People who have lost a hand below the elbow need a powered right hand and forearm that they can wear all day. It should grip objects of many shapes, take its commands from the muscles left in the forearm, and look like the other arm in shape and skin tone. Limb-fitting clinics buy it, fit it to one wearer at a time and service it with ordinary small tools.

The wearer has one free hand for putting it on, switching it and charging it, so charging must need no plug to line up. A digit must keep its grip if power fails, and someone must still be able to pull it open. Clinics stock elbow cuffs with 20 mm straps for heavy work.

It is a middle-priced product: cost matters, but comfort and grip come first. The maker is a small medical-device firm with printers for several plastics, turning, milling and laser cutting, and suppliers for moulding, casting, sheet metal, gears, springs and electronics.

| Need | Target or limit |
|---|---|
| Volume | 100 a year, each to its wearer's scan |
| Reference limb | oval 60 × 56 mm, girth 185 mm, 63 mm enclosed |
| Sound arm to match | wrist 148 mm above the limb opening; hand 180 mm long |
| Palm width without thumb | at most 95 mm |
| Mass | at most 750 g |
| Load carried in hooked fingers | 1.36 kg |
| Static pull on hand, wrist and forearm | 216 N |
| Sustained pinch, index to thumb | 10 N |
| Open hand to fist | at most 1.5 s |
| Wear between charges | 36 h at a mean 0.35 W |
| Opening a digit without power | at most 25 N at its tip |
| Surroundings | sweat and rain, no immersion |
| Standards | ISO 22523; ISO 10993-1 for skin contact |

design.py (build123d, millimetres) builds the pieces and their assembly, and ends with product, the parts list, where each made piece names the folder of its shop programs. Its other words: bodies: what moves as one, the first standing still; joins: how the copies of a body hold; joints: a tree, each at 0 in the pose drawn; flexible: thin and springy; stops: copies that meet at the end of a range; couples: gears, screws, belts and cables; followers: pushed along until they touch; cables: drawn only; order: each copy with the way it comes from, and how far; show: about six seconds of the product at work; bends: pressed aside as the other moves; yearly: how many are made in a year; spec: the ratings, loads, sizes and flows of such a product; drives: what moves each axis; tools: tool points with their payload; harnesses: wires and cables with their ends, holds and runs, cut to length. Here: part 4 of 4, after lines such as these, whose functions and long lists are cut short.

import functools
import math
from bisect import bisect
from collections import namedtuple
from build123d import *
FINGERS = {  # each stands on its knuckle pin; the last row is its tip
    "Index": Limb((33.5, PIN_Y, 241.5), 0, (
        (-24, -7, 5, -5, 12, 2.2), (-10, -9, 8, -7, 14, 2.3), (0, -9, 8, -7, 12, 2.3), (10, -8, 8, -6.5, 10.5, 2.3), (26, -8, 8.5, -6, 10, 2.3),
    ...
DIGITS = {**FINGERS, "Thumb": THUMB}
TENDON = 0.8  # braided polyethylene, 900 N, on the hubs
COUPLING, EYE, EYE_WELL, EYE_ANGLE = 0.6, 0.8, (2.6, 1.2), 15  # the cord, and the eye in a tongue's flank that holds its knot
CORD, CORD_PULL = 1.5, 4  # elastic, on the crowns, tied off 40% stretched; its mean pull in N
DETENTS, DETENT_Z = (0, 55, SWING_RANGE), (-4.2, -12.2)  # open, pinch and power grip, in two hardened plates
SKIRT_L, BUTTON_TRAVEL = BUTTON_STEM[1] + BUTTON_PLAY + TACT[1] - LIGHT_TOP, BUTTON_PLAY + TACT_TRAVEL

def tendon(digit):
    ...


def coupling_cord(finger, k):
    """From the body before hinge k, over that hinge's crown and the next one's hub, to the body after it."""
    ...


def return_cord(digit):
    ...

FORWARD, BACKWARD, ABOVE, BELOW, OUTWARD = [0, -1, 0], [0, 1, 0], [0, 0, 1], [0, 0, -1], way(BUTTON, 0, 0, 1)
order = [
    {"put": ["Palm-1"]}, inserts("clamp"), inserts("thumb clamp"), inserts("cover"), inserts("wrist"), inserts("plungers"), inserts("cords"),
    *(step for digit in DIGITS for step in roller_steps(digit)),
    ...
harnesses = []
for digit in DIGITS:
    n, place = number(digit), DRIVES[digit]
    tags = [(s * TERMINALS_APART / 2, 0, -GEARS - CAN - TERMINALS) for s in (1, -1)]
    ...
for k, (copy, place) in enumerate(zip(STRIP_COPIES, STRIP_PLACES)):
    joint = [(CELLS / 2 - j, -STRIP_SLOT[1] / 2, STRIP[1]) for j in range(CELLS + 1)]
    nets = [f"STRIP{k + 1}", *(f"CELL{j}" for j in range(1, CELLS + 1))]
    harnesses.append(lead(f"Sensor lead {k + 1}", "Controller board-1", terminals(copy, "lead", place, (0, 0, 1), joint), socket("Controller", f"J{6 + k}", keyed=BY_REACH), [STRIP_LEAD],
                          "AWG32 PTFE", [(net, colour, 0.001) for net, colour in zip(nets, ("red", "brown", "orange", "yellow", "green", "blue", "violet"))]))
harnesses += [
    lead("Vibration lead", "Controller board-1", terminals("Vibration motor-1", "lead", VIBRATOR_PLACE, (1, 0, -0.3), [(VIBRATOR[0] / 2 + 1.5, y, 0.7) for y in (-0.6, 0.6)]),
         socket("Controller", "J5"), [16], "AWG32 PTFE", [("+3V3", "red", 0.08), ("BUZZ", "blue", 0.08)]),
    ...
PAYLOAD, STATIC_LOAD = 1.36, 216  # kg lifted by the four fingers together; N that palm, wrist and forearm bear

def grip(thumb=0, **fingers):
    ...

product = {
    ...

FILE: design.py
    # Rails: PACK, 7.4 V from the battery through a 3 A fuse; VBAT, from it through the main switch to both boards (0.75 A closing, 2.6 A at most);
    #   3.3 V, 250 mA from a regulator on each board, and 3.3 V standby for the power latch; COIL5V, 5 V 0.5 A from the charging coil to the charger, by the coil lead.
    # Gearmotors 1 to 5: bridges U3 to U7 of the driver board, which chop at 0.52 A by themselves, by the motor leads. They have no brakes: gearbox friction keeps a grip.
    # Potentiometers 1 to 5: analogue inputs of the driver board, by the position leads.
    # Muscle sensor strips 1 to 6: row outputs and amplifiers U7 and U8 of the controller board, by the sensor leads.
    # Vibration motor: Q1 of the controller board, by the vibration lead.
    # Button and its lights: by the button lead to latch U6 of the controller board, which opens main switch Q2 and keeps all drives cut until the next press.
    "cables": [*({"d": TENDON, "finish": "black braided polyethylene cord", "through": tendon(digit)} for digit in DIGITS),
               *({"d": CORD, "finish": "black elastic cord", "through": return_cord(digit)} for digit in DIGITS),
               *({"d": COUPLING, "finish": "black braided polyethylene cord", "through": coupling_cord(finger, k)} for finger in FINGERS for k in (0, 1))],
    "harnesses": harnesses,
    "order": order,
    "show": [{"move": {"button": BUTTON_TRAVEL}, "seconds": 0.2}, {"move": {"button": 0}, "seconds": 0.2},
             {"move": grip(index=80, middle=80, ring=80, little=80), "seconds": 1.1},
             {"move": grip(middle=80, ring=80, little=80, thumb=55), "seconds": 1.1},
             {"move": {**grip(), "thumb swing": DETENTS[1]}, "seconds": 1.1},
             {"move": grip(thumb=45, index=56.5, middle=30, ring=20, little=12), "seconds": 0.9},
             {"move": grip(), "seconds": 0.8},
             {"move": {"thumb swing": DETENTS[2]}, "seconds": 0.5},
             {"move": grip(thumb=25, index=48, middle=48, ring=50, little=55), "seconds": 0.8},
             {"move": {**grip(), "thumb swing": 0}, "seconds": 0.9}],
    "spec": {"grams": 680, "volts": 7.4, "watts": 0.35, "run_hours": 36, "loads": [{"on": "Palm-1", "newtons": STATIC_LOAD, "way": ABOVE}]},
}
